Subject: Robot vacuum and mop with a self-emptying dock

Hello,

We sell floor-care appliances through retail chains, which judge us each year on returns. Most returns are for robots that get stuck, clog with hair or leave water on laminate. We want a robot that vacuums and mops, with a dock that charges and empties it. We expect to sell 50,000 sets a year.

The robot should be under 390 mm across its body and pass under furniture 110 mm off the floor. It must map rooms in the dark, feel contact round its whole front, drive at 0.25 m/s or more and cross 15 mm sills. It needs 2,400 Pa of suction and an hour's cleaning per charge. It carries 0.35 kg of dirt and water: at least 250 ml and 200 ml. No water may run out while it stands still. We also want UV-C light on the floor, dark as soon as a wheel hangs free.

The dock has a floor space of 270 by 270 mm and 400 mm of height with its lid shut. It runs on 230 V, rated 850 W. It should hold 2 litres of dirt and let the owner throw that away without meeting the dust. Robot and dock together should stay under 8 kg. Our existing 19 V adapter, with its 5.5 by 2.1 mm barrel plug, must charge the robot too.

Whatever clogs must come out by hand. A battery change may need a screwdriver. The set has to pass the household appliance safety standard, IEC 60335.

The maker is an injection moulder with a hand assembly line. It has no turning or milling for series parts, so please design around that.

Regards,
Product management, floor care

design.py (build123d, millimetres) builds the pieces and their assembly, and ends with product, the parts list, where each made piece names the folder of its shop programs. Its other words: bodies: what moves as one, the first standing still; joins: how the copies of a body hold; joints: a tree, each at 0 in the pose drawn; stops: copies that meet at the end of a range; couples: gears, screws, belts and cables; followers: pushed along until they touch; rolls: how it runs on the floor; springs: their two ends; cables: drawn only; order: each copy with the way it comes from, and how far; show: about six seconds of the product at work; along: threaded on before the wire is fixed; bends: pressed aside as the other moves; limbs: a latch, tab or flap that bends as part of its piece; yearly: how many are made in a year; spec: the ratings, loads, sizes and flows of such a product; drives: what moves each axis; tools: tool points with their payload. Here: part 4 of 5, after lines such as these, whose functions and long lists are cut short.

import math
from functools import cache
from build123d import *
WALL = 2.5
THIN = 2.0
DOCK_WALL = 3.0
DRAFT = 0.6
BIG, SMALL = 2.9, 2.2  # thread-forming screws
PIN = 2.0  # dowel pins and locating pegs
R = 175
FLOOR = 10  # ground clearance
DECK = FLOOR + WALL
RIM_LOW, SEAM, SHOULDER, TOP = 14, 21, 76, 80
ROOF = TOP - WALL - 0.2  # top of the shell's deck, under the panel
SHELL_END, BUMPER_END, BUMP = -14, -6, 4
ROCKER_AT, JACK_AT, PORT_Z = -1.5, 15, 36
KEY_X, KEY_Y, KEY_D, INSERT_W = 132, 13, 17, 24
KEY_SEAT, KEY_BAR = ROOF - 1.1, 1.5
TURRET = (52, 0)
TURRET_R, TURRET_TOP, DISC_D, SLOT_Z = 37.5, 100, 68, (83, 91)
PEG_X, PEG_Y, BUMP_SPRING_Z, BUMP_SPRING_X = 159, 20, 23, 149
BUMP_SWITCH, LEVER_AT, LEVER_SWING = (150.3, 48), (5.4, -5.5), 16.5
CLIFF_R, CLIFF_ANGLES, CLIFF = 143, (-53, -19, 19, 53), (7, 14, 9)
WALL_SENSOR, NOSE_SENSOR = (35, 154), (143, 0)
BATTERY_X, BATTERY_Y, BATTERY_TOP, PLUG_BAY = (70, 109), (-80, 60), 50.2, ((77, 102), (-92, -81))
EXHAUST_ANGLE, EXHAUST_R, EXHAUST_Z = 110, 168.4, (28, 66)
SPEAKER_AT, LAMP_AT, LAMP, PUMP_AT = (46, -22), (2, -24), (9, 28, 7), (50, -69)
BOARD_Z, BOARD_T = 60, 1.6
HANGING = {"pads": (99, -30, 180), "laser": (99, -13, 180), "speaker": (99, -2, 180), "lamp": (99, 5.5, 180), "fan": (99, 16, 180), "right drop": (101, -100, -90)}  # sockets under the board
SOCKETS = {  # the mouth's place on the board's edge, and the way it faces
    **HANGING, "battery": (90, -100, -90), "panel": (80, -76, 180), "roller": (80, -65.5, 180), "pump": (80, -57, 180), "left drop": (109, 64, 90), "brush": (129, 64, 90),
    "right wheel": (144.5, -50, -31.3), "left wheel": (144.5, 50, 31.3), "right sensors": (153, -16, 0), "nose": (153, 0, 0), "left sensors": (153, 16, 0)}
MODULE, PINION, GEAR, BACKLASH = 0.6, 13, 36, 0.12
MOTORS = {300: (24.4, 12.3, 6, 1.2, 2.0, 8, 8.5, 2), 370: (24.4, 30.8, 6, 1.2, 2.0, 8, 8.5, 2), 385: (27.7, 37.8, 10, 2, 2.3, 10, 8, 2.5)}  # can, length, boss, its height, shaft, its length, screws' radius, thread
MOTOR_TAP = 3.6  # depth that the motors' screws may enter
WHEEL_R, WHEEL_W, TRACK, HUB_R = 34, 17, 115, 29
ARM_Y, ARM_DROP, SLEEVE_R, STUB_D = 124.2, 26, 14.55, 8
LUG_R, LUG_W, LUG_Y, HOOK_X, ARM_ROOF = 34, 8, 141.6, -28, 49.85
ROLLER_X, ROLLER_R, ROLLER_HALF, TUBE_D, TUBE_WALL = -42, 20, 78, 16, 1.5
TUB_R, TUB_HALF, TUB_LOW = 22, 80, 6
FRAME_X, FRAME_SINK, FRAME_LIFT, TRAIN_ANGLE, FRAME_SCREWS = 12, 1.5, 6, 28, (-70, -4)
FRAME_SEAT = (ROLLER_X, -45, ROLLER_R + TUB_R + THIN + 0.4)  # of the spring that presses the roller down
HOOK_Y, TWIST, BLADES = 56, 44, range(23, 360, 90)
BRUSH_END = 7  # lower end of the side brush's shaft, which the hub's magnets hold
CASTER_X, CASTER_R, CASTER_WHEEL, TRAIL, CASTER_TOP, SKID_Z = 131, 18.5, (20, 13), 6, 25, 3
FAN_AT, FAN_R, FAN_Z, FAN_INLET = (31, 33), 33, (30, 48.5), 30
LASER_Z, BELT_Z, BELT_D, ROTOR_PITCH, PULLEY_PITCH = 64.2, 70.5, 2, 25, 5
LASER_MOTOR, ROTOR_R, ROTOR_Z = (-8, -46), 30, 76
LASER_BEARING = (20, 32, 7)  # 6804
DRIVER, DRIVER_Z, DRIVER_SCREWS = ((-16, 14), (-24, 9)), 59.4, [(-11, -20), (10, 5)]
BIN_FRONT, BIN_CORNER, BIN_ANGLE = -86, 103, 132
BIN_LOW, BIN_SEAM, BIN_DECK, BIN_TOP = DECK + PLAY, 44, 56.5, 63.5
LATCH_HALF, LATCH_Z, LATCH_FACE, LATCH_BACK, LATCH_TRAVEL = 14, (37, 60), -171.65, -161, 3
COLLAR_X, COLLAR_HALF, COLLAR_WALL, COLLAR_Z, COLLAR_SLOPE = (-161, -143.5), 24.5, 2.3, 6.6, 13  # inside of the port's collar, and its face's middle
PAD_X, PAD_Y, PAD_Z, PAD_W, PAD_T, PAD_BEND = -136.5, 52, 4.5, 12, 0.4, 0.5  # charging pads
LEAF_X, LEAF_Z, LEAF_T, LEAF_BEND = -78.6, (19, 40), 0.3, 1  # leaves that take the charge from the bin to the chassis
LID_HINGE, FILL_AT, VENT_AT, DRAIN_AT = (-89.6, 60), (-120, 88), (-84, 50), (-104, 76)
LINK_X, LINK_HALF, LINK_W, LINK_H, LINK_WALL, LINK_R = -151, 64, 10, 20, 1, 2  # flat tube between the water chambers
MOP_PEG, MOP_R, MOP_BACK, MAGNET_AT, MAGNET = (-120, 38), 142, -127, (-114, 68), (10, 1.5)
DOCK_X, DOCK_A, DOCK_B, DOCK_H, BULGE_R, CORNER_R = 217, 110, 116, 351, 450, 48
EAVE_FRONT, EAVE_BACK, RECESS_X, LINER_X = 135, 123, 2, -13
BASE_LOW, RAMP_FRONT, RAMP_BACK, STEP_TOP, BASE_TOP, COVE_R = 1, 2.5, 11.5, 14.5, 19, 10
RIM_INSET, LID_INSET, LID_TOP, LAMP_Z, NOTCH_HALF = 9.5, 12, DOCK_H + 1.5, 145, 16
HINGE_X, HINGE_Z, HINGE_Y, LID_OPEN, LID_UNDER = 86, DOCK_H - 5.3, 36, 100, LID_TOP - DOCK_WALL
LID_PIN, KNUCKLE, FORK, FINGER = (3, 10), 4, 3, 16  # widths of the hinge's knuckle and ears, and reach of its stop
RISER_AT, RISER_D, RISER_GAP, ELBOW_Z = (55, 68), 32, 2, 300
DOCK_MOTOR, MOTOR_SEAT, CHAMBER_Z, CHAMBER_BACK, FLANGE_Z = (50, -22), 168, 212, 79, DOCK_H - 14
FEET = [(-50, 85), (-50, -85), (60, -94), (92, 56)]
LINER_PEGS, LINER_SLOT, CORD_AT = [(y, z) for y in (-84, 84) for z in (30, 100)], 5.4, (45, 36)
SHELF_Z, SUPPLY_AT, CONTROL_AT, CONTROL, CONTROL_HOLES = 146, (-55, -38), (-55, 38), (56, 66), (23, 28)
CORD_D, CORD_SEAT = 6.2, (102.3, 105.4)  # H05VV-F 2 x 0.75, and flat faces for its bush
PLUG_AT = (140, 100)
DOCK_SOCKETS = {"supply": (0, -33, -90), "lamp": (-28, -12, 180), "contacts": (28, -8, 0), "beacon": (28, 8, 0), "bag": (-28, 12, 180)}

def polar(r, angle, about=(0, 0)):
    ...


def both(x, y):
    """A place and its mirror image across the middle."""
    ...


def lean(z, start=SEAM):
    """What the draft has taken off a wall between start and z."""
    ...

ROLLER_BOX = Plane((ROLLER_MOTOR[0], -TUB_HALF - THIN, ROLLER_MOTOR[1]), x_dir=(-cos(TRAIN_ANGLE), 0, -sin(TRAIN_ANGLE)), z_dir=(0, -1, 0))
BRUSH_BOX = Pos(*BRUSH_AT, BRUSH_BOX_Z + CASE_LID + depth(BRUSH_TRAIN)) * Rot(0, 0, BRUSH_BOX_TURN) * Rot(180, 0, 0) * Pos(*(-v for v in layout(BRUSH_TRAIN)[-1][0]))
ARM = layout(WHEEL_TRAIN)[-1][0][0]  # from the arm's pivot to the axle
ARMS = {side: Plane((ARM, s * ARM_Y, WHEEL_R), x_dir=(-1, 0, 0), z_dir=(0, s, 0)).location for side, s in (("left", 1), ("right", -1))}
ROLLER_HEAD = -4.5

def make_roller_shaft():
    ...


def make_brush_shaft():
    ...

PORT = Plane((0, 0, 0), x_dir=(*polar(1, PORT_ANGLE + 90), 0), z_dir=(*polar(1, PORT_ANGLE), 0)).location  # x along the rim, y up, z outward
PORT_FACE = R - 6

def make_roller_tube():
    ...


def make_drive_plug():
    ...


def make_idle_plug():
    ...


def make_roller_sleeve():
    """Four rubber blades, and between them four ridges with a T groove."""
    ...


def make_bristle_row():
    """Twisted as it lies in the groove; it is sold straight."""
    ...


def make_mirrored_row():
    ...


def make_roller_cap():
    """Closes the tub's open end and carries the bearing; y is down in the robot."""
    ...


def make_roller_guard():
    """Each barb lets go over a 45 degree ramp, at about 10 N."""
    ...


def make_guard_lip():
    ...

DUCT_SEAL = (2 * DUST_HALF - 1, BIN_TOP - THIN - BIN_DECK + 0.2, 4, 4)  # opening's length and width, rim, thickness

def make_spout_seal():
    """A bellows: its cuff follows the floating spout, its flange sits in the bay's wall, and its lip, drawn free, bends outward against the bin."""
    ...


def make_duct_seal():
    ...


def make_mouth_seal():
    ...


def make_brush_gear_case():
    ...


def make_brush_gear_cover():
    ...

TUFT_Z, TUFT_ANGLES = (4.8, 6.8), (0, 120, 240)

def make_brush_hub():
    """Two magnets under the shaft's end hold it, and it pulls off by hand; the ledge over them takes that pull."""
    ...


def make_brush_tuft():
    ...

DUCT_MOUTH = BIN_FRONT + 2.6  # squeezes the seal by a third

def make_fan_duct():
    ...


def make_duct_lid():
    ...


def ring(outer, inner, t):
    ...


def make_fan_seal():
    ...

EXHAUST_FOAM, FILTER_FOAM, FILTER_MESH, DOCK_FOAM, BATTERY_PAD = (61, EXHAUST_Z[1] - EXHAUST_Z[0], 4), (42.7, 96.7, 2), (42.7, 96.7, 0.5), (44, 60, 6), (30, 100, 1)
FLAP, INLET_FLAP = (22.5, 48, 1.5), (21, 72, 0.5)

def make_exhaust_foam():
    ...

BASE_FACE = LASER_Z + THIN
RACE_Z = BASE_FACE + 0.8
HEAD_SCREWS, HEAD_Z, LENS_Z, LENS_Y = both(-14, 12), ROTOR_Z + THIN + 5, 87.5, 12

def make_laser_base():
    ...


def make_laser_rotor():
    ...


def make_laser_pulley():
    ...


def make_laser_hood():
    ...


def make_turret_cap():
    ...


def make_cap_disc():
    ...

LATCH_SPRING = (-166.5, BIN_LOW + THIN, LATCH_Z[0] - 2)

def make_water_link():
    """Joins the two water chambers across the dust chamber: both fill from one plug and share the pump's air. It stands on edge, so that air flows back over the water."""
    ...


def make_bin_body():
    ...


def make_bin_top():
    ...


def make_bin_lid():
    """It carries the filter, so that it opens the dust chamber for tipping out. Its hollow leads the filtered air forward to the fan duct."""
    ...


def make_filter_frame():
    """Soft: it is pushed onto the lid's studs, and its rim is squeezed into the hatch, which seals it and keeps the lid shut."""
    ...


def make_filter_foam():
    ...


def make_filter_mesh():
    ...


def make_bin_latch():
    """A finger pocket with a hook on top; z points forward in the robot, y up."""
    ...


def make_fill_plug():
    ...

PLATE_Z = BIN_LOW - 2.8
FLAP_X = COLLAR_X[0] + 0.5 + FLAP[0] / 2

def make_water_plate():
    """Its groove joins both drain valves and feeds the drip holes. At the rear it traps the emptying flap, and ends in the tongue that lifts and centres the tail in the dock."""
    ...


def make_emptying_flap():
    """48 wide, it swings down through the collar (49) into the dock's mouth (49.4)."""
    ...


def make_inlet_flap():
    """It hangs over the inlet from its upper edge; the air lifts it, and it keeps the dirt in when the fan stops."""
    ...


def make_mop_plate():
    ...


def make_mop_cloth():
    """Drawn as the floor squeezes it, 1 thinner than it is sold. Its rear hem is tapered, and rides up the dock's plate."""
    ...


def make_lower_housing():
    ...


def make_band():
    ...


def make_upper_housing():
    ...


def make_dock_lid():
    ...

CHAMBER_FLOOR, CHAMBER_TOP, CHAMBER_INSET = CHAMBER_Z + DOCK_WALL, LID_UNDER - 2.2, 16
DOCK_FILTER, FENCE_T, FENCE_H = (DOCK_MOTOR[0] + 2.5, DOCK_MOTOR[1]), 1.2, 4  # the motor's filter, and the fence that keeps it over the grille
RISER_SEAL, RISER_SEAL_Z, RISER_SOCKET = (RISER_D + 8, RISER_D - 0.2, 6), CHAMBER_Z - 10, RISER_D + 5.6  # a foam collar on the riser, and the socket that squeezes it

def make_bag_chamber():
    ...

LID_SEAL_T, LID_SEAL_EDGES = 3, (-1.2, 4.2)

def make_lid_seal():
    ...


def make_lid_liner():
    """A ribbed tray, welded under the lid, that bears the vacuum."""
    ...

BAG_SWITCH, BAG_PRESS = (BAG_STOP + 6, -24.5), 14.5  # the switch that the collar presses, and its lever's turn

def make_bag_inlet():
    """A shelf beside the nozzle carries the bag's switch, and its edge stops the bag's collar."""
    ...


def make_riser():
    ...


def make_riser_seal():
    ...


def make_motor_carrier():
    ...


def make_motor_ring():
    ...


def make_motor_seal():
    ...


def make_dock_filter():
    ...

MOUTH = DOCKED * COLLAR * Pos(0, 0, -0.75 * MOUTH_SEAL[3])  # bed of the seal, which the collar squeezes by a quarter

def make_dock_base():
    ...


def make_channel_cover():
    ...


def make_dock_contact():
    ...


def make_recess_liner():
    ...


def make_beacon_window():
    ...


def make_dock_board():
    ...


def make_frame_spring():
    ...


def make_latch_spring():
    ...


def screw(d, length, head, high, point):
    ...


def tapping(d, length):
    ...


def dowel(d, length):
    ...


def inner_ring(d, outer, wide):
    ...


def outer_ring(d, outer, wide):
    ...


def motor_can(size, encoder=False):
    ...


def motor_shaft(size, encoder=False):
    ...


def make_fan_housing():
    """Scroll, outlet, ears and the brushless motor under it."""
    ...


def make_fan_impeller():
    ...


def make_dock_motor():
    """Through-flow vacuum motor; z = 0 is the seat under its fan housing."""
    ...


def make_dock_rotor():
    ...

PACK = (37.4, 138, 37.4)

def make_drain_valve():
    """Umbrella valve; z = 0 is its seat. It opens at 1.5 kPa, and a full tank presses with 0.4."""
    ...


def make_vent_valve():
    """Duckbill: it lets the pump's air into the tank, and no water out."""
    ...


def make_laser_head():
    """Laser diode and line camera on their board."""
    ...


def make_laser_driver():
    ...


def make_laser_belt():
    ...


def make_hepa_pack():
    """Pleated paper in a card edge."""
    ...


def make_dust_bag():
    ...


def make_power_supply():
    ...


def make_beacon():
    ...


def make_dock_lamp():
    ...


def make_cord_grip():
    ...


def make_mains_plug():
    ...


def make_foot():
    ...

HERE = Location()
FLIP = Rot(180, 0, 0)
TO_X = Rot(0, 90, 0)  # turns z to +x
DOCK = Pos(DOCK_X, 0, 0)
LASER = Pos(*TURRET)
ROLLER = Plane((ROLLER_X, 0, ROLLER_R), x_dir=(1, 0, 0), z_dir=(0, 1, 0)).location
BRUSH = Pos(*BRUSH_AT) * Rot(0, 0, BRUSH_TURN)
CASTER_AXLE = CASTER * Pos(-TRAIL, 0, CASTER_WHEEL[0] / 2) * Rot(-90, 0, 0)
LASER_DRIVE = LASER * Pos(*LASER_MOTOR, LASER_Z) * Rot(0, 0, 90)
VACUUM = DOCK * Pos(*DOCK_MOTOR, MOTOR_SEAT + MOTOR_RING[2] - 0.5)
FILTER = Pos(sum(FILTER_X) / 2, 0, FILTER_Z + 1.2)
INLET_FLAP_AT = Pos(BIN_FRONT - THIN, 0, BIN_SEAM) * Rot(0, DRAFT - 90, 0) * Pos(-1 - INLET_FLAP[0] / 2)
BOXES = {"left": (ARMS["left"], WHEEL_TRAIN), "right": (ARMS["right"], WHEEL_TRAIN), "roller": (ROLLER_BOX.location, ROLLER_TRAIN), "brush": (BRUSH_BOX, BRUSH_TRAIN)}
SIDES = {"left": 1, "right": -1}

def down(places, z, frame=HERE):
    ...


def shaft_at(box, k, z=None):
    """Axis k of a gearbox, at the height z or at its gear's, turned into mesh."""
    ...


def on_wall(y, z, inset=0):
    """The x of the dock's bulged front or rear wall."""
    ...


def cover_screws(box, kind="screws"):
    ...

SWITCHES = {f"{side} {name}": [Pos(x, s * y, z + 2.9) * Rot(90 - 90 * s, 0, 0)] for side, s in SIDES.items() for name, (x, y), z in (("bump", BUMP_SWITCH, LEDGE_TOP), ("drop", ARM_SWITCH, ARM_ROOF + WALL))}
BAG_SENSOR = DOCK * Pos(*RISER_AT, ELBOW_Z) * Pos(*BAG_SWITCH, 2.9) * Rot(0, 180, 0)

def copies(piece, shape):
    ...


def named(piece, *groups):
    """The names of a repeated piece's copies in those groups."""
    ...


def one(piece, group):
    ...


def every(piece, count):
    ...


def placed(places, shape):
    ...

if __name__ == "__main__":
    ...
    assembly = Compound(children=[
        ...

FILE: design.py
        shaft_at("roller", -1, ROLLER_HEAD) * make_roller_shaft(),  # Roller shaft-1
        shaft_at("roller", -1, ROLLER_HALF - TUB_HALF - THIN) * FLIP * make_drive_plug(),  # Drive plug-1
        ROLLER * make_roller_tube(),  # Roller tube-1
        ROLLER * make_roller_sleeve(),  # Roller sleeve-1
        *placed([ROLLER * Rot(0, 0, a + 45) for a in BLADES], make_bristle_row()),  # Bristle row
        *placed([ROLLER * Rot(0, 0, a + 45) for a in BLADES], make_mirrored_row()),  # Mirrored bristle row
        ROLLER * Pos(0, 0, ROLLER_HALF) * FLIP * make_idle_plug(),  # Idle plug-1
        ROLLER * Pos(0, 0, TUB_HALF - 7) * dowel(3, 10),  # Roller pin-1
        ROLLER * Pos(0, 0, TUB_HALF) * inner_ring(3, 7, 3),  # Roller inner ring-1
        ROLLER * Pos(0, 0, TUB_HALF) * outer_ring(3, 7, 3),  # Roller outer ring-1
        ROLLER * Pos(0, 0, TUB_HALF) * make_roller_cap(),  # Roller cap-1
        HERE * make_roller_guard(),  # Roller guard-1
        Pos(ROLLER_X - 17, 0, 0) * make_guard_lip(),  # Guard lip-1
        HERE * make_spout_seal(),  # Spout seal-1
        Pos(*FRAME_SEAT) * make_frame_spring(),  # Frame spring-1
        BRUSH_BOX * make_brush_gear_case(),  # Brush gear case-1
        BRUSH_BOX * make_brush_gear_cover(),  # Brush gear cover-1
        BRUSH_BOX * motor_can(300),  # Brush motor-1
        BRUSH_BOX * motor_shaft(300),  # Brush motor shaft-1
        BRUSH * Pos(0, 0, FLOOR + 0.5) * make_brush_shaft(),  # Brush shaft-1
        BRUSH * make_brush_hub(),  # Brush hub-1
        *placed([BRUSH * Rot(0, 0, a) for a in TUFT_ANGLES], make_brush_tuft()),  # Brush tuft
        Pos(*FAN_AT) * make_fan_housing(),  # Fan housing-1
        Pos(*FAN_AT) * make_fan_impeller(),  # Fan impeller-1
        Pos(*FAN_AT, FAN_Z[1]) * make_fan_seal(),  # Fan seal-1
        Rot(0, 0, EXHAUST_ANGLE) * Pos(EXHAUST_R, 0, EXHAUST_Z[0]) * Rot(0, -90 - DRAFT, 0) * Pos(EXHAUST_FOAM[1] / 2) * Rot(0, 0, 90) * make_exhaust_foam(),  # Exhaust foam-1
        HERE * make_fan_duct(),  # Fan duct-1
        HERE * make_duct_lid(),  # Duct lid-1
        Plane((DUCT_MOUTH, 0, BIN_TOP - THIN - DUCT_SEAL[1] / 2), x_dir=(0, 1, 0), z_dir=(-1, 0, 0)).location * make_duct_seal(),  # Duct seal-1
        LASER * make_laser_base(),  # Laser base-1
        LASER * Pos(0, 0, RACE_Z) * inner_ring(*LASER_BEARING),  # Laser inner ring-1
        LASER * Pos(0, 0, RACE_Z) * outer_ring(*LASER_BEARING),  # Laser outer ring-1
        LASER * make_laser_rotor(),  # Laser rotor-1
        LASER * Pos(0, 0, BASE_FACE) * ring(16, 6, 5),  # Feed coil-1
        LASER * Pos(0, 0, ROTOR_Z - 4) * ring(14, 6, 4),  # Pickup coil-1
        LASER * Pos(0, 0, DRIVER_Z) * make_laser_driver(),  # Laser driver-1
        LASER * Pos(0, 0, HEAD_Z) * make_laser_head(),  # Laser head-1
        LASER * make_laser_hood(),  # Laser hood-1
        LASER_DRIVE * motor_can(300),  # Laser motor-1
        LASER_DRIVE * motor_shaft(300),  # Laser motor shaft-1
        LASER * Pos(*LASER_MOTOR) * make_laser_pulley(),  # Laser pulley-1
        LASER * Pos(0, 0, BELT_Z) * make_laser_belt(),  # Laser belt-1
        LASER * make_turret_cap(),  # Turret cap-1
        LASER * Pos(0, 0, TURRET_TOP - 0.5) * make_cap_disc(),  # Cap disc-1
        HERE * make_bin_body(),  # Bin body-1
        HERE * make_bin_top(),  # Bin top-1
        Pos(LINK_X, LINK_HALF, BIN_SEAM) * Rot(90, 0, 0) * make_water_link(),  # Water link-1
        HERE * make_bin_lid(),  # Bin lid-1
        HERE * make_filter_frame(),  # Filter frame-1
        FILTER * make_filter_mesh(),  # Filter mesh-1
        FILTER * Pos(0, 0, FILTER_MESH[2]) * make_filter_foam(),  # Filter foam-1
        FILTER * Pos(0, 0, FILTER_MESH[2] + FILTER_FOAM[2]) * make_hepa_pack(),  # HEPA pack-1
        Plane((LATCH_FACE, 0, 0), x_dir=(0, 1, 0), z_dir=(1, 0, 0)).location * make_bin_latch(),  # Bin latch-1
        Pos(LATCH_SPRING[0], 0, LATCH_SPRING[1]) * make_latch_spring(),  # Latch spring-1
        Pos(*FILL_AT, BIN_DECK) * make_fill_plug(),  # Fill plug-1
        HERE * make_water_plate(),  # Water plate-1
        Pos(FLAP_X, 0, BIN_LOW - FLAP[2]) * make_emptying_flap(),  # Emptying flap-1
        INLET_FLAP_AT * make_inlet_flap(),  # Inlet flap-1
        *placed(down(both(*DRAIN_AT), BIN_LOW), make_drain_valve()),  # Drain valve
        Pos(BIN_FRONT - THIN - lean(VENT_AT[1], BIN_SEAM), *VENT_AT) * Rot(0, -90 - DRAFT, 0) * make_vent_valve(),  # Vent valve-1
        HERE * make_mop_plate(),  # Mop plate-1
        *placed(down(both(*MAGNET_AT), PLATE_Z) + down(both(*MAGNET_AT), PLATE_Z - MAGNET[1]) + [BRUSH * Pos(0, 0, BRUSH_END - k * MAGNET[1]) for k in (1, 2)], dowel(*MAGNET)),  # Magnet
        HERE * make_mop_cloth(),  # Mop cloth-1
        DOCK * make_dock_base(),  # Dock base-1
        DOCK * MOUTH * Rot(0, 0, 90) * make_mouth_seal(),  # Mouth seal-1
        DOCK * make_channel_cover(),  # Channel cover-1
        *placed(down(both(0, PAD_Y), 0, DOCK), make_dock_contact()),  # Dock contact
        *placed(down(FEET, 3, DOCK), make_foot()),  # Foot
        DOCK * make_lower_housing(),  # Lower housing-1
        DOCK * make_recess_liner(),  # Recess liner-1
        DOCK * make_beacon_window(),  # Beacon window-1
        DOCK * Pos(LINER_X + WALL, 0, 50) * make_beacon(),  # Beacon-1
        DOCK * Pos(1.1 - on_wall(0, LAMP_Z, DOCK_WALL), 0, LAMP_Z) * Rot(0, -90, 0) * make_dock_lamp(),  # Dock lamp-1
        DOCK * Pos(*SUPPLY_AT, SHELF_Z) * make_power_supply(),  # Power supply-1
        DOCK * Pos(*CONTROL_AT, SHELF_Z) * make_dock_board(),  # Dock board-1
        DOCK * Pos(CORD_SEAT[1], *CORD_AT) * TO_X * make_cord_grip(),  # Cord grip-1
        DOCK * Pos(*PLUG_AT, 0) * Rot(0, 0, 90) * make_mains_plug(),  # Mains plug-1
        DOCK * Pos(*DOCK_MOTOR) * make_motor_carrier(),  # Motor carrier-1
        DOCK * Pos(*DOCK_MOTOR, MOTOR_SEAT) * make_motor_ring(),  # Motor ring-1
        VACUUM * make_dock_motor(),  # Dock motor-1
        VACUUM * make_dock_rotor(),  # Dock rotor-1
        VACUUM * Pos(0, 0, 35) * make_motor_seal(),  # Motor seal-1
        DOCK * Pos(*RISER_AT, BASE_TOP) * make_riser(),  # Riser-1
        DOCK * Pos(*RISER_AT, RISER_SEAL_Z) * make_riser_seal(),  # Riser seal-1
        DOCK * make_band(),  # Band-1
        DOCK * make_bag_chamber(),  # Bag chamber-1
        DOCK * Pos(*RISER_AT, ELBOW_Z) * make_bag_inlet(),  # Bag inlet-1
        DOCK * make_dust_bag(),  # Dust bag-1
        DOCK * Pos(*DOCK_FILTER, CHAMBER_FLOOR) * make_dock_filter(),  # Dock filter-1
        DOCK * make_upper_housing(),  # Upper housing-1
        DOCK * make_dock_lid(),  # Dock lid-1
        DOCK * make_lid_liner(),  # Lid liner-1
        DOCK * Pos(0, 0, LID_UNDER - LID_SEAL_T) * make_lid_seal(),  # Lid seal-1
        *copies("Hinge pin", dowel(PIN, 6)),  # Hinge pin
        *placed([DOCK * Pos(HINGE_X, s * (HINGE_Y - LID_PIN[1] / 2), HINGE_Z) * Rot(-90 * s, 0, 0) for s in (1, -1)], dowel(*LID_PIN)),  # Lid pin
        *copies("Big screw", tapping(BIG, 9.5)),  # Big screw
        *copies("Case screw", tapping(SMALL, 9.5)),  # Case screw
        *copies("Small screw", tapping(SMALL, 6.5)),  # Small screw
        *placed(cover_screws("roller", "bolts"), tapping(SMALL, 19)),  # Long screw
        *copies("Motor screw", screw(2, 4, 4, 1.6, 0.3)),  # Motor screw
        *placed(down(both(0, MOTORS[385][6]), THIN, ROLLER_BOX.location), screw(2.5, 5, 5, 2.1, 0.3)),  # Roller motor screw
    ])


# ---------------------------------------------------------------- pieces
WHITE, BLACK, GREY, SMOKE, DARK = "#f4f4f6 plastic", "#1b1b1d plastic", "#77787c plastic", "#2c2a2e plastic", "#0d0d10 plastic"
MADE = {
    ("PC-ABS V0", BLACK): ["Chassis"],
    ("ABS", WHITE): ["Upper shell", "Top panel", "Bumper", "Turret cap", "Dock base", "Recess liner", "Band", "Upper housing", "Dock lid"],
    ("ABS V0", WHITE): ["Lower housing", "Bag chamber"],
    ("ABS", BLACK): ["Side panel", "Bumper retainer", "Battery cover", "Left wheel case", "Right wheel case", "Wheel cover", "Wheel hub", "Left wheel housing", "Right wheel housing", "Roller frame", "Roller gear case",
                     "Roller gear cover", "Roller guard", "Roller tube", "Drive plug", "Idle plug", "Roller cap", "Brush gear case", "Brush gear cover", "Fan duct", "Duct lid", "Laser base", "Laser rotor", "Laser hood", "Mop plate", "Bag inlet", "Lid liner"],
    ("PC", GREY): ["Key insert", "Key pair"],
    ("PC", DARK): ["Bumper window", "Beacon window"],
    ("PC", SMOKE): ["Bin body", "Bin top", "Bin lid", "Water plate"],
    ("PC", "clear"): ["Channel cover"],
    ("acetal (POM)", "#f1eee2 plastic"): ["Cluster gear", "Pivot clamp", "Laser pulley"],
    ("acetal (POM)", "#4a4b4f plastic"): ["Bin latch", "Caster wheel"],
    ("PA6", "#e6dfc8 plastic"): ["Motor pinion", "Roller pinion", "Idler gear"],
    ("PA6-GF30", "#3b3b3d plastic"): ["Output gear"],
    ("sintered steel", "steel"): ["Final cluster"],
    ("PA6", BLACK): ["Caster fork", "Brush hub"],
    ("PA6-GF30 V0", GREY): ["Motor carrier"],
    ("PVC", GREY): ["Riser", "Water link"],
    ("TPE", "#3a3a3c rubber"): ["Tyre"],
    ("rubber EPDM", "black rubber"): ["Bumper strip", "Guard lip", "Motor ring", "Filter frame", "Spout seal", "Inlet flap"],
    ("rubber EPDM", "#5b5e66 rubber"): ["Roller sleeve"],
    ("silicone", "#55565a rubber"): ["Fill plug", "Emptying flap"],
    ("foam", "black foam"): ["Duct seal", "Mouth seal", "Riser seal", "Fan seal", "Exhaust foam", "Battery pad", "Filter foam", "Motor seal", "Dock filter", "Lid seal"],
    ("fabric", "white"): ["Filter mesh"],
    ("cold-heading steel C10C", "nickel"): ["Wheel axle", "Roller shaft", "Brush shaft", "Caster stem"],
    ("stainless steel 304", "steel"): ["Wheel spring", "Bumper spring", "Frame spring", "Latch spring"],
    ("brass C260", "nickel"): ["Charging pad"],
    ("brass C260", "brass"): ["Axle spacer"],
    ("phosphor bronze", "nickel"): ["Dock contact", "Bin contact"],
    ("aluminium 5052-H32", "aluminium"): ["Cap disc"],
    ("FR4", "green"): ["Main board", "Dock board"],
}
pieces = {name: {"folder": name.lower().replace(" ", "_"), "material": material, "finish": finish} for (material, finish), names in MADE.items() for name in names}
pieces["Dock contact"]["flexible"] = pieces["Bin contact"]["flexible"] = True


def bought(name, sold_as, material, finish, grams, **more):
    pieces[name] = {"bought": sold_as, "material": material, "finish": finish, "grams": grams, **more}


for name, size, sold_as, grams in (("Wheel motor", 370, "brushed DC motor 370, 14.4 V, 6000 rpm, with two-channel Hall encoder", 56), ("Roller motor", 385, "brushed DC motor 385, 14.4 V, 11000 rpm", 75),
                                   ("Brush motor", 300, "brushed DC motor 300, 14.4 V, 10500 rpm", 22), ("Laser motor", 300, "brushed DC motor 300, 5 V, 2200 rpm", 22)):
    *_, radius, thread = MOTORS[size]
    sold_as += ", knurled shaft"
    bought(name, sold_as, "steel", "zinc steel", grams, threads=[{"male": False, "d": thread, "pitch": 0.4 if thread == 2 else 0.45, "from": [0, y, 0], "to": [0, y, -MOTOR_TAP]} for y in (radius, -radius)])
    bought(name + " shaft", sold_as, "steel", "steel", 2 if size == 370 else 0.5)
for names, sold_as, parts in ((("Fan housing", "Fan impeller"), "brushless blower motor 14.4 V 25 W, 2700 Pa, with driver", (("PC-ABS", "#e8e6de plastic", 115), ("PA6-GF30", BLACK, 22))),
                              (("Dock motor", "Dock rotor"), "through-flow vacuum motor 230 V 850 W with thermal cut-out and thermal fuse", (("steel", "zinc steel", 690), ("steel", "copper", 310)))):
    for name, part in zip(names, parts):
        bought(name, sold_as, *part)
bought("Switch body", "changeover lever microswitch 12.8 x 5.8, 30 V 0.1 A", "PA6", BLACK, 0.5)
bought("Switch lever", "changeover lever microswitch 12.8 x 5.8, 30 V 0.1 A", "stainless steel", "steel", 0.1)
bought("Rocker switch", "miniature snap-in rocker switch KCD11, 24 V 3 A", "PA6", BLACK, 2)
bought("Jack nut", "panel nut M8 x 1", "brass", "nickel", 0.7, threads=[{"male": False, "d": 8, "pitch": 1, "from": [0, 0, 0], "to": [0, 0, 2]}])
bought("Label", "self-adhesive warning label", "PET", "#38363c plastic", 0.1)
bought("Battery", "lithium-ion pack 4S2P 18650, 14.4 V 5200 mAh, with 10 A protection board, thermistor, lead and JST VH plug", "lithium cells", "#1c74d0 plastic", 395)
bought("Cliff sensor", "infrared cliff sensor 3.3 V", "PC", DARK, 1.5)
bought("Range sensor", "infrared wall and beacon sensor 3.3 V", "PC", DARK, 3)
bought("UV lamp", "UV-C LED module 14.4 V 1 W", "aluminium", "aluminium", 4)
bought("Speaker", "voice speaker 28 mm, 8 ohm 1 W", "steel", "zinc steel", 5.5)
bought("Pump", "diaphragm air pump 14.4 V 1 W, 0.5 l/min at 2 kPa", "steel", "zinc steel", 16)
bought("Air nipple", "rubber grommet with hose nipple 3 mm", "rubber EPDM", "black rubber", 0.2)
bought("Main bush", "sintered bush 5 x 8 x 5, knurled outside", "sintered bronze", "bronze", 1.1)
bought("Pin bush", "plain bush 2 x 3 x 3", "sintered bronze", "bronze", 0.1)
bought("Tail bush", "sintered bush 4 x 7 x 3, knurled outside", "sintered bronze", "bronze", 0.6)
for name in ("Bristle row", "Mirrored bristle row"):
    bought(name, "nylon strip brush with T foot 2.8 x 1.3, 78 long", "PA6", "#d8d8d8 plastic", 1, flexible=True)
bought("Drain valve", "umbrella check valve 8 mm, opens at 1.5 kPa", "silicone", "#c8452c rubber", 0.05)
bought("Vent valve", "duckbill check valve 5.6 mm with flange", "rubber EPDM", "black rubber", 0.1)
bought("Brush tuft", "nylon bristle tuft", "PA6", BLACK, 0.4, flexible=True)
bought("Feed coil", "ferrite pot coil with light link, stator", "ferrite", "copper", 4)
bought("Pickup coil", "ferrite pot coil with light link, rotor", "ferrite", "copper", 3)
bought("Laser driver", "laser scanner base board 5 V, with coil inverter, light link receiver and serial output", "FR4", "green", 4)
bought("Laser head", "laser triangulation head 5 V, class 1, with line camera and angle pickup", "FR4", "#17171a plastic", 22)
bought("Laser belt", "round drive belt 2 mm, endless, 190 long", "polyurethane", "black rubber", 0.7, flexible=True)
bought("HEPA pack", "pleated HEPA filter pack H11", "paper", "white", 5)
bought("Mop cloth", "microfibre mop cloth with press studs", "fabric", "#aeb4bc fabric", 14)
bought("Beacon", "infrared homing beacon 5 V", "FR4", "green", 5)
bought("Dock lamp", "indicator LED 3 mm, white", "acrylic", "#55555a plastic", 0.2)
bought("Power supply", "open frame power supply 230 V to 19 V 1.2 A, with fuse and 10 A fan relay", "FR4", "green", 85)
bought("Cord grip", "snap-in strain relief bushing, hole 10, round cord 6.2", "PA6", BLACK, 1)
bought("Mains plug", "two-pin mains plug 250 V 10 A on a cord 2 x 0.75 mm2", "PVC", BLACK, 95)
bought("Dust bag", "nonwoven dust bag 2.7 l with closing collar", "fabric", "white fabric", 32)
for name, size, grams in (("Caster pin", "2 x 18", 0.4), ("Hinge pin", "2 x 6", 0.15), ("Lid pin", "3 x 10", 0.5), ("Roller pin", "3 x 10", 0.5)):
    bought(name, f"pin {size}, knurled at one end", "stainless steel", "steel", grams)
# The screws in the motors have a dry nylon locking patch.
pieces |= {name: {"bought": standard} for name, standard in {
    "Big screw": "TAPPING 2.9x9.5", "Case screw": "TAPPING 2.2x9.5", "Small screw": "TAPPING 2.2x6.5", "Magnet": "MAGNET 10x1.5", "Long screw": "TAPPING 2.2x19",
    "Motor screw": "ISO7045 M2x4", "Roller motor screw": "ISO7045 M2.5x5", "Gear pin": "ISO2338 2x20", "Roller gear pin": "ISO2338 2x12",
    "Roller inner ring": "BEARING 683", "Roller outer ring": "BEARING 683", "Laser inner ring": "BEARING 6804",
    "Laser outer ring": "BEARING 6804", "Jack": "JACK 5.5x2.1", "Foot": "FOOT 10x3"}.items()}

# ---------------------------------------------------------------- bodies, joints and drives
X, Y, Z, BACK, RIGHT, DOWN = (1, 0, 0), (0, 1, 0), (0, 0, 1), (-1, 0, 0), (0, -1, 0), (0, 0, -1)
bodies, joints, couples, joins, stops, springs, drives, followers = {"chassis": ["Chassis-1"]}, [], [], [], [], [], [], []


def spot(place):
    return [round(v, 3) for v in place.position]


def way(place, sign=1):
    return [round(sign * v, 6) for v in place.z_axis.direction]


def joint(name, on, members, at, axis, kind="hinge", **more):
    bodies[name] = members
    joints.append({"name": name, "type": kind, "on": on, "moves": name, "at": list(at), "axis": list(axis), **more})


def join(how, first, *others):
    joins.extend([other, first, how] for other in others)


def put(names, origin=None, travel=40, **more):
    return {"put": [names] if isinstance(names, str) else list(names), **({"from": list(origin), "travel": travel} if origin else {}), **more}


def group(name, steps, origin, travel):
    return [{"group": name, "steps": steps}, put("@" + name, origin, travel)]


def gearbox(box, name, on, case, cover, motor, pinion, gears, pins, shaft, carried, axis, fitted=(), **more):
    """Hinges and meshes of one gear train, its joins, and the steps that build it. Returns its fixed pieces and those steps."""
    frame, train = BOXES[box]
    output, main, tail = (one(piece, box) for piece in ("Output gear", "Main bush", "Tail bush"))
    spacer, bushes = [copy for copy in carried if "spacer" in copy], named("Pin bush", box)
    joint(name, on, [shaft, output, *carried], spot(shaft_at(box, -1)), axis, **more)
    chain = [(f"{name} motor", pinion), *((f"{name} gear {k}", gear) for k, gear in enumerate(gears, 1)), (name, output)]
    for k in reversed(range(len(chain) - 1)):
        joint(chain[k][0], on, [chain[k][1]] + motor[1:] * (k == 0) + bushes * (k == len(gears)), spot(shaft_at(box, k)), axis)
        couples.append({"follows": chain[k][0], "drive": chain[k + 1][0], "ratio": -GEAR / train["teeth"][k], "between": [chain[k][1], chain[k + 1][1]]})
    inner, outer = (tail, main) if box == "brush" else (main, tail)
    join("press", case, inner), join("press", cover, outer), join("press", motor[1], pinion), join("press", shaft, output), join("press", gears[-1], *bushes)
    bolts = every("Roller motor screw", 2) if box == "roller" else named("Motor screw", box)
    top, under = way(frame), way(frame, -1)
    steps = [put(case), put([inner, *pins], top), put(motor, under, 50), put(bolts, top), put(pinion, top), *(put(gear, top) for gear in gears[:-1])]
    steps += group(f"{name} cluster", [put(gears[-1]), put(bushes[0], under), put(bushes[1], top)], top, 40) if bushes else [put(gears[-1], top)]
    lid = [put(cover), put(outer, under)]
    if box == "brush":  # its shaft comes through the cover: the gear is pressed on there, with the shaft's head on the anvil
        lid += [put(shaft, top), put(output, under)]
    else:
        steps += group(f"{name} shaft", [put(shaft), *fitted], under, 40) if fitted else [put(shaft, under)]
        steps += [*(put(copy, top) for copy in spacer), put(output, top)]
    steps += [*group(f"{name} cover", lid, top, 30), put(named("Case screw", box), top)]
    return [case, cover, motor[0], main, tail, *pins, *bolts, *named("Case screw", box)], steps


def clusters(box):
    return named("Cluster gear", box) + named("Final cluster", box)


wheel_steps = []
for n, (side, s) in enumerate(SIDES.items(), 1):
    arm, case, housing, hub, tyre, spring = f"{side} arm", f"{side.title()} wheel case-1", f"{side.title()} wheel housing-1", f"Wheel hub-{n}", f"Tyre-{n}", f"Wheel spring-{n}"
    motor, switch = [f"Wheel motor-{n}", f"Wheel motor shaft-{n}"], [one(piece, f"{side} drop") for piece in ("Switch body", "Switch lever")]
    joint(arm, "chassis", [], spot(ARMS[side]), RIGHT, range=[0, ARM_DROP], lifted=True)
    bodies[arm], steps = gearbox(side, f"{side} wheel", arm, case, f"Wheel cover-{n}", motor, one("Motor pinion", side), clusters(side), named("Gear pin", side), f"Wheel axle-{n}", [hub, tyre, f"Axle spacer-{n}"], Y,
                                 fitted=group(f"{side} tyre", [put(hub), put(tyre, in_place="poured")], way(ARMS[side]), 50))  # the tyre is injected over the hub
    join("overmould", hub, tyre), join("press", f"Wheel axle-{n}", hub), join("glue", housing, switch[0])
    drives.append({"joint": f"{side} wheel", "by": motor, "rated": 0.2, "peak": 0.6, "speed": 510})
    stops += [{"joint": arm, "at": at, "between": [case, housing]} for at in (0, ARM_DROP)]
    springs.append({"copy": spring, "from": ["chassis", [HOOK_X, s * LUG_Y, WHEEL_R + LUG_R]], "to": [arm, [ARM - LUG_W / 2, s * LUG_Y, WHEEL_R + LUG_R]]})
    springs.append({"copy": f"Bumper spring-{n}", "from": ["chassis", [BUMP_SPRING_X, s * PEG_Y, BUMP_SPRING_Z]], "to": ["bumper", [PEG_X, s * PEG_Y, BUMP_SPRING_Z]]})
    for kind, pusher in (("drop", case), ("bump", "Bumper retainer-1")):
        place, lever = SWITCHES[f"{side} {kind}"][0] * Pos(*LEVER_AT), one("Switch lever", f"{side} {kind}")
        joint(f"{side} {kind} switch", "chassis", [lever], spot(place), way(place), range=[0, LEVER_SWING])
        followers.append({"joint": f"{side} {kind} switch", "between": [lever, pusher], "toward": -1})
    join("glue", "Chassis-1", one("Switch body", f"{side} bump"))
    wheel_steps += [*group(arm, steps, Z, 80), put(housing, Z, 60), put(named("Big screw", side), Z), put(switch, Z, 20), put(spring, Z, 20), put([one(piece, f"{side} bump") for piece in ("Switch body", "Switch lever")], Z)]

# The frame floats on the floor, and sinks to its rests only over a hollow or when the robot is lifted.
joint("roller frame", "chassis", [], (FRAME_X, 0, ROLLER_R), Y, range=[-FRAME_SINK, FRAME_LIFT], holds_by="load", lifted=True)
springs.append({"copy": "Frame spring-1", "from": ["roller frame", list(FRAME_SEAT)], "to": ["chassis", [*FRAME_SEAT[:2], ROOF - WALL]]})
ROWS = {name: every(name, len(BLADES)) for name in ("Bristle row", "Mirrored bristle row")}
roller = ["Drive plug-1", "Roller tube-1", "Roller sleeve-1", *sum(ROWS.values(), []), "Idle plug-1", "Roller pin-1", "Roller inner ring-1"]
fixed, roller_steps = gearbox("roller", "roller", "roller frame", "Roller gear case-1", "Roller gear cover-1", ["Roller motor-1", "Roller motor shaft-1"], "Roller pinion-1", [*clusters("roller"), "Idler gear-1"], every("Roller gear pin", 2), "Roller shaft-1", roller, Y)
bodies["roller frame"] = ["Roller frame-1", *fixed, *every("Long screw", 2), "Roller cap-1", "Roller outer ring-1", "Roller guard-1", "Guard lip-1"]
_, brush_steps = gearbox("brush", "side brush", "chassis", "Brush gear case-1", "Brush gear cover-1", ["Brush motor-1", "Brush motor shaft-1"], one("Motor pinion", "brush"), clusters("brush"), named("Gear pin", "brush"), "Brush shaft-1", ["Brush hub-1", "Magnet-5", "Magnet-6", *every("Brush tuft", 3)], DOWN, after={"dock": 300})
joint("laser", "chassis", ["Laser rotor-1", "Laser outer ring-1", "Pickup coil-1", "Laser head-1", "Laser hood-1", *named("Small screw", "head")], (*TURRET, BELT_Z), Z)
joint("laser motor", "chassis", ["Laser pulley-1", "Laser motor shaft-1"], spot(LASER_DRIVE), Z)
couples.append({"follows": "laser motor", "drive": "laser", "between": ["Laser pulley-1", "Laser rotor-1"], "belt": "Laser belt-1"})
joint("fan", "chassis", ["Fan impeller-1"], (*FAN_AT, FAN_Z[0]), Z)
joint("caster", "chassis", ["Caster fork-1", "Caster pin-1"], (CASTER_X, 0, CASTER_TOP), Z)
joint("caster wheel", "caster", ["Caster wheel-1"], spot(CASTER_AXLE), Y)
joint("bumper", "chassis", ["Bumper-1", "Bumper window-1", "Bumper strip-1", "Bumper retainer-1", *named("Case screw", "retainer")], (R, 0, SEAM), BACK, "slide", range=[0, BUMP])
joint("bin", "chassis", ["Bin body-1", "Bin top-1", "Water plate-1", "Emptying flap-1", "Inlet flap-1", *every("Drain valve", 2), "Vent valve-1", "Fill plug-1", "Water link-1", "Latch spring-1", "Mop plate-1", "Mop cloth-1",
                         *every("Magnet", 4), *every("Charging pad", 2), *named("Case screw", "pad"), *named("Hinge pin", "bin")],
      (BIN_FRONT, 0, BIN_SEAM), BACK, "slide", range=[0, 170], comes_out=True, after={"latch": LATCH_TRAVEL})
joint("latch", "bin", ["Bin latch-1"], (LATCH_SPRING[0], 0, LATCH_Z[1]), DOWN, "slide", range=[0, LATCH_TRAVEL])
joint("bin lid", "bin", ["Bin lid-1", "Filter frame-1", "Filter mesh-1", "Filter foam-1", "HEPA pack-1"], (LID_HINGE[0], 0, LID_HINGE[1]), Y, range=[0, 180], holds_by="hand", after={"latch": LATCH_TRAVEL, "bin": 170})
springs.append({"copy": "Latch spring-1", "from": ["bin", [LATCH_SPRING[0], 0, LATCH_SPRING[1]]], "to": ["latch", [LATCH_SPRING[0], 0, LATCH_SPRING[2]]]})
bag_switch = [one(piece, "bag") for piece in ("Switch body", "Switch lever")]
# Tail, seal and contacts then share 3.5 N, and the wheels drop 4.8 and keep 7.7 N each. The rails' foot lies below the tongue, with the mop on or off.
joint("dock", "chassis", ["Dock base-1", "Channel cover-1", "Mouth seal-1", *every("Dock contact", 2), *every("Foot", 4), "Lower housing-1", "Recess liner-1", "Beacon window-1", "Beacon-1", "Dock lamp-1", "Power supply-1", "Dock board-1", "Cord grip-1", "Mains plug-1",
                          "Motor carrier-1", "Motor ring-1", "Dock motor-1", "Motor seal-1", "Riser-1", "Riser seal-1", "Band-1", "Bag chamber-1", "Bag inlet-1", bag_switch[0], "Dust bag-1", "Dock filter-1", "Upper housing-1", *every("Lid pin", 2),
                          *named("Big screw", "base", "carrier", "chamber", "shelf"), *named("Case screw", "rim"), *named("Small screw", "channel", "contact")], (DOCK_X, 0, 0), X, "slide", range=[0, 300], comes_out=True)
joint("dock lid", "dock", ["Dock lid-1", "Lid liner-1", "Lid seal-1"], (DOCK_X + HINGE_X, 0, HINGE_Z), Y, range=[0, LID_OPEN], holds_by="hand")
joint("dock fan", "dock", ["Dock rotor-1"], spot(VACUUM), Z)
joint("bag switch", "dock", bag_switch[1:], spot(BAG_SENSOR * Pos(*LEVER_AT)), way(BAG_SENSOR), range=[-BAG_PRESS, LEVER_SWING - BAG_PRESS])
followers.append({"joint": "bag switch", "between": [bag_switch[1], "Dust bag-1"], "toward": -1})
stops += [{"joint": name, "at": at, "between": [a, b]} for name, at, a, b in (
    ("roller frame", -FRAME_SINK, "Roller frame-1", "Chassis-1"), ("roller frame", FRAME_LIFT, "Roller frame-1", "Fan duct-1"), ("bumper", 0, "Bumper retainer-1", "Chassis-1"), ("bumper", BUMP, "Bumper retainer-1", "Chassis-1"),
    ("latch", 0, "Bin latch-1", "Bin top-1"), ("latch", LATCH_TRAVEL, "Bin latch-1", "Bin body-1"), ("bin lid", 0, "Bin lid-1", "Bin top-1"), ("bin lid", 180, "Bin lid-1", "Bin top-1"),
    ("dock lid", 0, "Dock lid-1", "Bag chamber-1"), ("dock lid", LID_OPEN, "Dock lid-1", "Bag chamber-1"))]
drives += [{"joint": name, "by": by, "rated": rated, "peak": peak, "speed": rpm * 6} for name, by, rated, peak, rpm in (
    ("roller", ["Roller motor-1", "Roller motor shaft-1"], 0.05, 0.2, 1240), ("side brush", ["Brush motor-1", "Brush motor shaft-1"], 0.025, 0.1, 150), ("laser", ["Laser motor-1", "Laser motor shaft-1"], 0.0025, 0.01, 330),
    ("fan", ["Fan housing-1", "Fan impeller-1"], 0.01, 0.02, 18000), ("dock fan", ["Dock motor-1", "Dock rotor-1"], 0.16, 0.4, 32000))]

limbs = [{"name": name, "of": "Key pair-1", "box": [[KEY_X - KEY_D, min(ys), BOARD_Z], [KEY_X + KEY_D, max(ys), TOP + 1]], "at": [KEY_X, ys[0], KEY_SEAT + 0.4], "axis": [-s, 0, 0], "range": [0, 2.5]}
         for name, s in (("start key", 1), ("home key", -1)) for ys in [(s * (KEY_BAR + 0.5), s * (KEY_Y + KEY_D))]]
limbs += [{"name": "emptying flap", "of": "Emptying flap-1", "box": [[-FLAP[0], -FLAP[1], -1], [COLLAR_X[1] - FLAP_X, FLAP[1], 3]], "at": [COLLAR_X[1], 0, BIN_LOW - FLAP[2]], "axis": list(RIGHT), "range": [0, 70], "lifted": True},
          {"name": "inlet flap", "of": "Inlet flap-1", "box": [[-INLET_FLAP[0], -INLET_FLAP[1], -1], [INLET_FLAP[0] / 2 - 5, INLET_FLAP[1], 2]], "at": spot(INLET_FLAP_AT * Pos(INLET_FLAP[0] / 2 - 5, 0, INLET_FLAP[2])), "axis": list(Y), "range": [0, 70]}]
bends = [["Spout seal-1", "Roller frame-1"], *(pair for n in (1, 2) for pair in ([f"Dock contact-{n}", "Bumper retainer-1"], [f"Bin contact-{n}", f"Charging pad-{n}"]))]

# Every steel or bronze part that is pressed into plastic is knurled. Glue is hot-melt at sensors and switches, tape under foams, cement between mouldings and two-part epoxy at bearings.
join("glue", "Chassis-1", *every("Cliff sensor", 4), *every("Range sensor", 3), "UV lamp-1", "Air nipple-1", "Speaker-1", "Pump-1", "Spout seal-1"), join("press", "Chassis-1", "Caster stem-1"), join("press", "Caster fork-1", "Caster pin-1")
join("glue", "Upper shell-1", "Label-1", "Exhaust foam-1"), join("snap", "Upper shell-1", "Top panel-1"), join("snap", "Side panel-1", "Rocker switch-1")
join("glue", "Bumper-1", "Bumper window-1", "Bumper strip-1"), join("glue", "Battery cover-1", "Battery pad-1")
join("glue", "Roller tube-1", "Drive plug-1", "Idle plug-1"), join("press", "Roller tube-1", "Roller sleeve-1"), join("press", "Roller pin-1", "Idle plug-1", "Roller inner ring-1")
join("glue", "Brush hub-1", *every("Brush tuft", 3))  # bristles are tufted in and bonded
join("glue", "Brush hub-1", "Magnet-5", "Magnet-6"), join("magnet", "Brush shaft-1", "Magnet-5")
join("glue", "Roller cap-1", "Roller outer ring-1"), join("snap", "Roller frame-1", "Roller guard-1"), join("glue", "Roller guard-1", "Guard lip-1")
join("glue", "Fan housing-1", "Fan seal-1"), join("glue", "Fan duct-1", "Duct seal-1")
join("glue", "Laser base-1", "Laser inner ring-1", "Feed coil-1"), join("glue", "Laser rotor-1", "Laser outer ring-1", "Laser hood-1", "Pickup coil-1")
join("press", "Laser motor shaft-1", "Laser pulley-1"), join("glue", "Turret cap-1", "Cap disc-1")
join("weld", "Fan duct-1", "Duct lid-1"), join("weld", "Bin body-1", "Bin top-1", "Water plate-1"), join("weld", "Dock lid-1", "Lid liner-1")  # ultrasonic; the ridges that melt are not drawn
join("glue", "Water link-1", "Bin body-1", "Bin top-1"), join("press", "Bin top-1", "Fill plug-1", *named("Hinge pin", "bin")), join("press", "Filter frame-1", "HEPA pack-1", "Bin lid-1")
join("glue", "Bin body-1", "Inlet flap-1"), join("press", "Bin body-1", *every("Drain valve", 2)), join("glue", "Bin top-1", "Vent valve-1")
join("glue", "Water plate-1", "Magnet-1", "Magnet-2"), join("glue", "Mop plate-1", "Magnet-3", "Magnet-4"), join("magnet", "Magnet-1", "Magnet-3"), join("magnet", "Magnet-2", "Magnet-4"), join("snap", "Mop plate-1", "Mop cloth-1")
join("glue", "Dock base-1", *every("Foot", 4), "Mouth seal-1", "Riser-1"), join("glue", "Lower housing-1", "Recess liner-1", "Dock lamp-1"), join("snap", "Lower housing-1", "Cord grip-1"), join("glue", "Recess liner-1", "Beacon window-1", "Beacon-1")
join("glue", "Motor carrier-1", "Motor ring-1"), join("glue", "Dock motor-1", "Motor seal-1"), join("press", "Dock motor-1", "Motor ring-1"), join("glue", "Dock lid-1", "Lid seal-1")
join("glue", "Riser-1", "Riser seal-1"), join("glue", "Bag chamber-1", "Bag inlet-1"), join("glue", "Bag inlet-1", bag_switch[0]), join("press", "Bag chamber-1", *every("Lid pin", 2)), join("press", "Bag inlet-1", "Dust bag-1"), join("rests", "Bag chamber-1", "Dock filter-1")

# ---------------------------------------------------------------- order of assembly
OUT, IN = way(PORT), way(PORT, -1)
order = [
    put("Chassis-1"),
    put([*every("Cliff sensor", 4), *every("Range sensor", 3), "UV lamp-1", "Speaker-1", "Pump-1", "Air nipple-1", *every("Bin contact", 2)], Z, 70), put(named("Small screw", "leaf"), Z),
    *group("caster", [put("Caster fork-1"), put("Caster stem-1", DOWN), put("Caster wheel-1", DOWN), put("Caster pin-1", Y)], DOWN, 40),
    *group("roller frame", [put("Roller frame-1"), *group("roller drive", roller_steps, RIGHT, 60), put(every("Long screw", 2), RIGHT), put("Spout seal-1", BACK)], Z, 80),
    put(every("Pivot clamp", 2), path=[[0, 0, 5], [14, 0, 0], [0, 0, 60]]), put(named("Small screw", "clamp"), Z),
    *group("brush drive", brush_steps, Z, 70), put(named("Big screw", "brush"), Z),
    *wheel_steps,
    *group("fan", [put(["Fan housing-1", "Fan impeller-1"]), put("Fan seal-1", Z)], Z, 70), put(named("Big screw", "fan"), Z),
    *group("duct", [put("Fan duct-1"), put("Duct lid-1", Z), put("Duct seal-1", BACK)], Z, 40), put(named("Big screw", "duct"), Z),
    put("Main board-1", Z), put(named("Big screw", "board"), Z),
    *group("laser", [put("Laser base-1"), put("Feed coil-1", Z), put("Laser driver-1", DOWN), put(named("Small screw", "driver"), DOWN), put(["Laser inner ring-1", "Laser outer ring-1"], Z), put(["Laser motor-1", "Laser motor shaft-1"], DOWN), put(named("Motor screw", "laser"), Z), put("Laser pulley-1", Z),
                     *group("rotor", [put("Laser rotor-1"), put("Pickup coil-1", DOWN), put("Laser head-1", Z), put(named("Small screw", "head"), Z), put("Laser hood-1", Z)], Z, 30), put("Laser belt-1", in_place="wound")], Z, 40),  # the belt is stretched over both wheels
    put(named("Big screw", "laser"), Z), *group("cap", [put("Turret cap-1"), put("Cap disc-1", Z)], Z, 40), put(named("Small screw", "cap"), Z),
    *group("side panel", [put("Side panel-1"), put(["Rocker switch-1", "Jack-1"], OUT), put("Jack nut-1", IN)], Z, 60),
    put(every("Bumper spring", 2), X),
    *group("bin", [put("Bin body-1"), put(["Emptying flap-1", *every("Drain valve", 2)], DOWN), *group("water plate", [put("Water plate-1"), put(["Magnet-1", "Magnet-2"], DOWN)], DOWN, 20),
                   put(every("Charging pad", 2), DOWN), put(named("Case screw", "pad"), DOWN), put("Inlet flap-1", path=[[-5, 0, 0], [0, 0, 40]]), put("Latch spring-1", Z), put("Bin latch-1", Z), put("Water link-1", Z),
                   *group("bin top", [put("Bin top-1"), put("Vent valve-1", path=[[-5, 0, 0], [0, 0, -20]])], Z, 40), put("Fill plug-1", Z),
                   *group("filter", [put("Filter frame-1"), put("Filter mesh-1", Z), put("Filter foam-1", Z), put("HEPA pack-1", Z), put("Bin lid-1", Z)], Z, 30), *(put(pin, side) for pin, side in zip(named("Hinge pin", "bin"), (Y, RIGHT))),
                   *group("mop", [put("Mop plate-1"), put(["Magnet-3", "Magnet-4"], Z), put("Mop cloth-1", DOWN)], DOWN, 20)], BACK, 120),
    put("Frame spring-1", Z), *group("shell", [put("Upper shell-1"), put("Exhaust foam-1", RIGHT)], Z, 90), put(named("Big screw", "shell"), DOWN, 80), put("Label-1", RIGHT), put("Key pair-1", Z), put("Key insert-1", Z), put("Top panel-1", Z),
    *group("bumper", [put("Bumper-1"), put("Bumper window-1", X), put("Bumper strip-1", X)], X, 190), put("Bumper retainer-1", DOWN), put(named("Case screw", "retainer"), DOWN),
    put("Battery-1", DOWN, 60), *group("battery cover", [put("Battery cover-1"), put("Battery pad-1", Z)], DOWN, 20), put(named("Small screw", "battery"), DOWN),
    {"group": "roller", "steps": [put("Roller tube-1"), put("Roller sleeve-1", Y, 170),
                                  *(put(row, (0, s, 0), ROLLER_HALF + 2, lead=round(s * ROLLER_HALF * 360 / TWIST, 1), at=spot(ROLLER)) for rows, s in zip(ROWS.values(), (1, -1)) for row in rows),
                                  put("Drive plug-1", RIGHT), put("Idle plug-1", Y), put("Roller pin-1", Y),
                                  *group("roller cap", [put("Roller cap-1"), put(["Roller inner ring-1", "Roller outer ring-1"], RIGHT)], Y, 20)]},
    put("@roller", path=[[0, 6, 0], [0, 0, -60]]),
    *group("guard", [put("Roller guard-1"), put("Guard lip-1", DOWN)], DOWN, 40),
    *group("side brush", [put("Brush hub-1"), put("Magnet-5", DOWN), put("Magnet-6", DOWN), put(every("Brush tuft", 3), DOWN)], DOWN, 20),
    *group("dock", [
        put("Lower housing-1"), put("Dock lamp-1", X, 15), put("Cord grip-1", X), put(["Power supply-1", "Dock board-1"], Z), put(named("Big screw", "shelf"), Z), put("Motor carrier-1", Z, 170), put(named("Big screw", "carrier"), Z, 170),
        put("Motor ring-1", Z), put(["Dock motor-1", "Dock rotor-1"], Z, 100), put("Motor seal-1", Z), put("Band-1", Z),
        *group("liner", [put("Recess liner-1"), put("Beacon window-1", BACK), put("Beacon-1", X)], BACK, 130),
        *group("base", [put("Dock base-1"), put([*every("Dock contact", 2), "Channel cover-1"], DOWN), put(named("Small screw", "channel", "contact"), DOWN), put(every("Foot", 4), DOWN), put(["Riser-1", "Mouth seal-1"], Z)], DOWN, 220),
        put(named("Big screw", "base"), DOWN), put("Riser seal-1", Z, 60),  # all leads are plugged now, while the housing is open
        *group("top", [put("Bag chamber-1"), put("Dock filter-1", Z, 150), *group("bag", [put("Bag inlet-1"), put(bag_switch, Z, 20), put("Dust bag-1", BACK)], Z, 150),
                       *group("lid", [put("Dock lid-1"), put("Lid liner-1", DOWN), put("Lid seal-1", DOWN)], Z, 20),
                       *(put(pin, side, 80) for pin, side in zip(every("Lid pin", 2), (Y, RIGHT))), put("Upper housing-1", Z, 200), put(named("Case screw", "rim"), DOWN, 180)], Z, 60),
        put(named("Big screw", "chamber"), DOWN, 180), put("Mains plug-1", X)], X, 100),
]

# ---------------------------------------------------------------- leads
# Robot rails. 14.4 V, 6 A with every drive at its limit: from the pack (10 A plug, with thermistor) through an 8 A fuse and the main MOSFET. The rocker carries only that MOSFET's gate, and cuts every drive.
# 5 V, 1 A: step-down converter. 3.3 V, 0.5 A: regulator, for the mapping computer, the controller and the gyro.
# Charging: 19 V from the pads (over the bin contacts) or the jack, through a CN3704 that holds 1 A and then 16.8 V, also with the rocker off or the pack flat.
# The pack's own lead lies in the plug bay and plugs into the battery lead there, so that it is changed from below
# Wheel motors, limited to 0.6 A, which is 0.6 N m: a DRV8870 bridge each, which also brakes; the wheel lead carries both Hall channels.
# Roller (cut off at 2.4 A, on a 3 A plug), side brush (cut off at 0.12 A) and pump at 14.4 V, laser motor at 5 V: a MOSFET and a two-core lead each. Fan, 1.7 A: its own driver, on two cores for power and two for PWM and tacho.
# UV lamp: 14.4 V through both drop switches in series and a MOSFET, so that it is dark whenever a wheel hangs; each switch's third core tells the controller. Speaker: 1 W amplifier.
# Laser driver: three cores for 5 V, ground and serial data; it feeds the head through the coils and reads it through their bore. Cliff, wall and nose sensors and the bumper's switches: 3.3 V, on the controller's inputs.
# Dock rails. 230 V, 4 A: cord to the power supply, whose fuse and relay feed the vacuum motor by a sheathed cable. 19 V, 1.2 A: to the dock board, which switches it to the contacts once it has found the robot. 5 V: beacon and lamp.
# The fan relay's coil, 21 mA, runs through the bag's switch, so that the fan stays off without a bag.
# The leads to the pack, the wheels, the jack and the sensors are sleeved, and each is drawn as one cable
cables = []


def mouth(name, off=0):
    """Where a lead leaves its socket on the main board, and its way."""
    x, y, turn = SOCKETS[name]
    return (*polar(off, turn + 90, (x, y)), BOARD_Z + (-2.5 if name in HANGING else 4)), (*polar(1, turn), 0)


def dock_mouth(name, off=0):
    x, y, turn = DOCK_SOCKETS[name]
    return (*polar(off, turn + 90, (CONTROL_AT[0] + x, CONTROL_AT[1] + y)), SHELF_Z + 4.5), (*polar(1, turn), 0)


def lead(d, colour, start, over, end, heading, to=None, on="chassis"):
    """A core or a sleeved lead from a socket, over some points, to a terminal on the body to; the dock's leads are given about its middle."""
    points = [Vector(at) + Vector(DOCK_X if on == "dock" else 0, 0, 0) for at in (start[0], *over, end)]
    legs = [(b - a).normalized() for a, b in zip(points, points[1:])]
    ways = [Vector(start[1]), *((a + b).normalized() for a, b in zip(legs, legs[1:])), Vector(heading)]
    owners = [on] * (len(points) - 1) + [to or on]
    cables.append({"d": d, "finish": f"{colour} rubber", "through": [[body, [round(v, 2) for v in at], [round(v, 3) for v in turn]] for body, at, turn in zip(owners, points, ways)]})


def cores(d, start, over, ends, heading, colours=("red", "black", "white"), **where):
    """Cores side by side, each to its own terminal."""
    path, side, offsets = [Vector(at) for at in (start[0], *over)], Vector(start[1]).cross(Vector(Z)), []
    for a, b in zip(path, [*path[1:], Vector(ends[0])]):
        leg = (b - a).normalized()
        side = (side - leg * side.dot(leg)).normalized()
        offsets.append(side * d)
    for k, (colour, end) in enumerate(zip(colours, sorted(ends, key=lambda at: side.dot(Vector(at))))):
        first, *rest = (at + offset * (k - (len(ends) - 1) / 2) for at, offset in zip(path, offsets))
        lead(d, colour, (first, start[1]), rest, end, heading, **where)


def tags(place, size):
    """A motor's two solder tags."""
    return [spot(place * Pos(x, 0, -MOTORS[size][1] - 2.5)) for x in (9, -9)]


lead(3.2, "white", ((PUMP_AT[0], PUMP_AT[1] - 3, DECK + 37), Z), [(14, -76, 68), (-19, -79, 61), (-48, -82, 55)], (BIN_FRONT + 9.2, *VENT_AT), BACK)  # air hose
lead(3.6, "red", mouth("battery"), [(90, -121, 61), (88, -126, 47), (87, -116, 36), (89, -91, 41)], (sum(PLUG_BAY[0]) / 2, (sum(BATTERY_Y) - PACK[1]) / 2, BATTERY_TOP - 9), Y)
cores(0.9, mouth("panel", -2), [(12, -74, 63), (-21, -96, 57), (-55, -110, 49)], [spot(PORT * Pos(ROCKER_AT, PORT_Z + y, PORT_FACE - 16.5)) for y in (0, 5)], OUT)
lead(2, "black", mouth("panel", 2), [(14, -128, 72), (-28, -132, 61), (-49, -135, 47)], spot(PORT * Pos(JACK_AT, PORT_Z, PORT_FACE - 13)), OUT)
cores(1.3, mouth("roller"), [(54, -51, 49)], tags(ROLLER_BOX.location, 385), RIGHT, to="roller frame")
cores(0.9, mouth("pump"), [(62, -57, 47)], [(*polar(7.5, a, PUMP_AT), 18) for a in (70, 110)], RIGHT)
cores(0.9, mouth("laser", 3), [(70, -29, 58), (57, -37, 45)], tags(LASER_DRIVE, 300), Z)
cores(0.8, mouth("laser", -2), [], [(TURRET[0] + DRIVER[0][1], y, DRIVER_Z - 1.7) for y in (-13, -11, -9)], BACK)
# Plus is the robot's right pad: it docks tail first, and that pad then lies on the dock's contact at +y.
for colour, s, over in (("black", 1, [(70, -27, 57), (47, -11, 55), (13, -4, 61), (-38, 57, 66), (-60, 64, 47)]), ("red", -1, [(-27, -36, 55), (-52, -40, 50), (-63, -45, 41), (-70, -49, 31)])):
    lead(1.2, colour, mouth("pads", -s), over, (LEAF_X + 3.4, s * PAD_Y, LEAF_Z[0] + LEAF_T), DOWN)
    lead(0.6, colour, ((TURRET[0], s * 2.3, DRIVER_Z + 1.2), Z), [], (TURRET[0], s * 2.7, BASE_FACE + 2), Z)
    lead(0.6, colour, ((TURRET[0], s * 2.7, ROTOR_Z - 3.5), Z), [(TURRET[0], s * 1.7, ROTOR_Z)], (TURRET[0], s * 1.7, HEAD_Z), Z, on="laser")
cores(0.9, mouth("speaker"), [(67, -4, 54)], [(SPEAKER_AT[0], SPEAKER_AT[1] + y, DECK + 5) for y in (4, -4)], DOWN)
cores(0.9, mouth("lamp"), [(58, 0, 52), (20, -7, 32)], [(LAMP_AT[0], LAMP_AT[1] + y, DECK + LAMP[2]) for y in (6, 10)], DOWN)
cores(1.3, mouth("fan"), [(74, 6, 61)], [(FAN_AT[0] + 12, FAN_AT[1] - y, FAN_Z[0] - 12.6) for y in (16, 18)], BACK)  # only the power cores are drawn
cores(0.9, mouth("brush"), [(123, 76, 67)], tags(BRUSH_BOX, 300), DOWN)
lead(1.6, "grey", mouth("nose"), [(162, 16, 54)], (NOSE_SENSOR[0], CLIFF[1] / 2, 47), RIGHT)
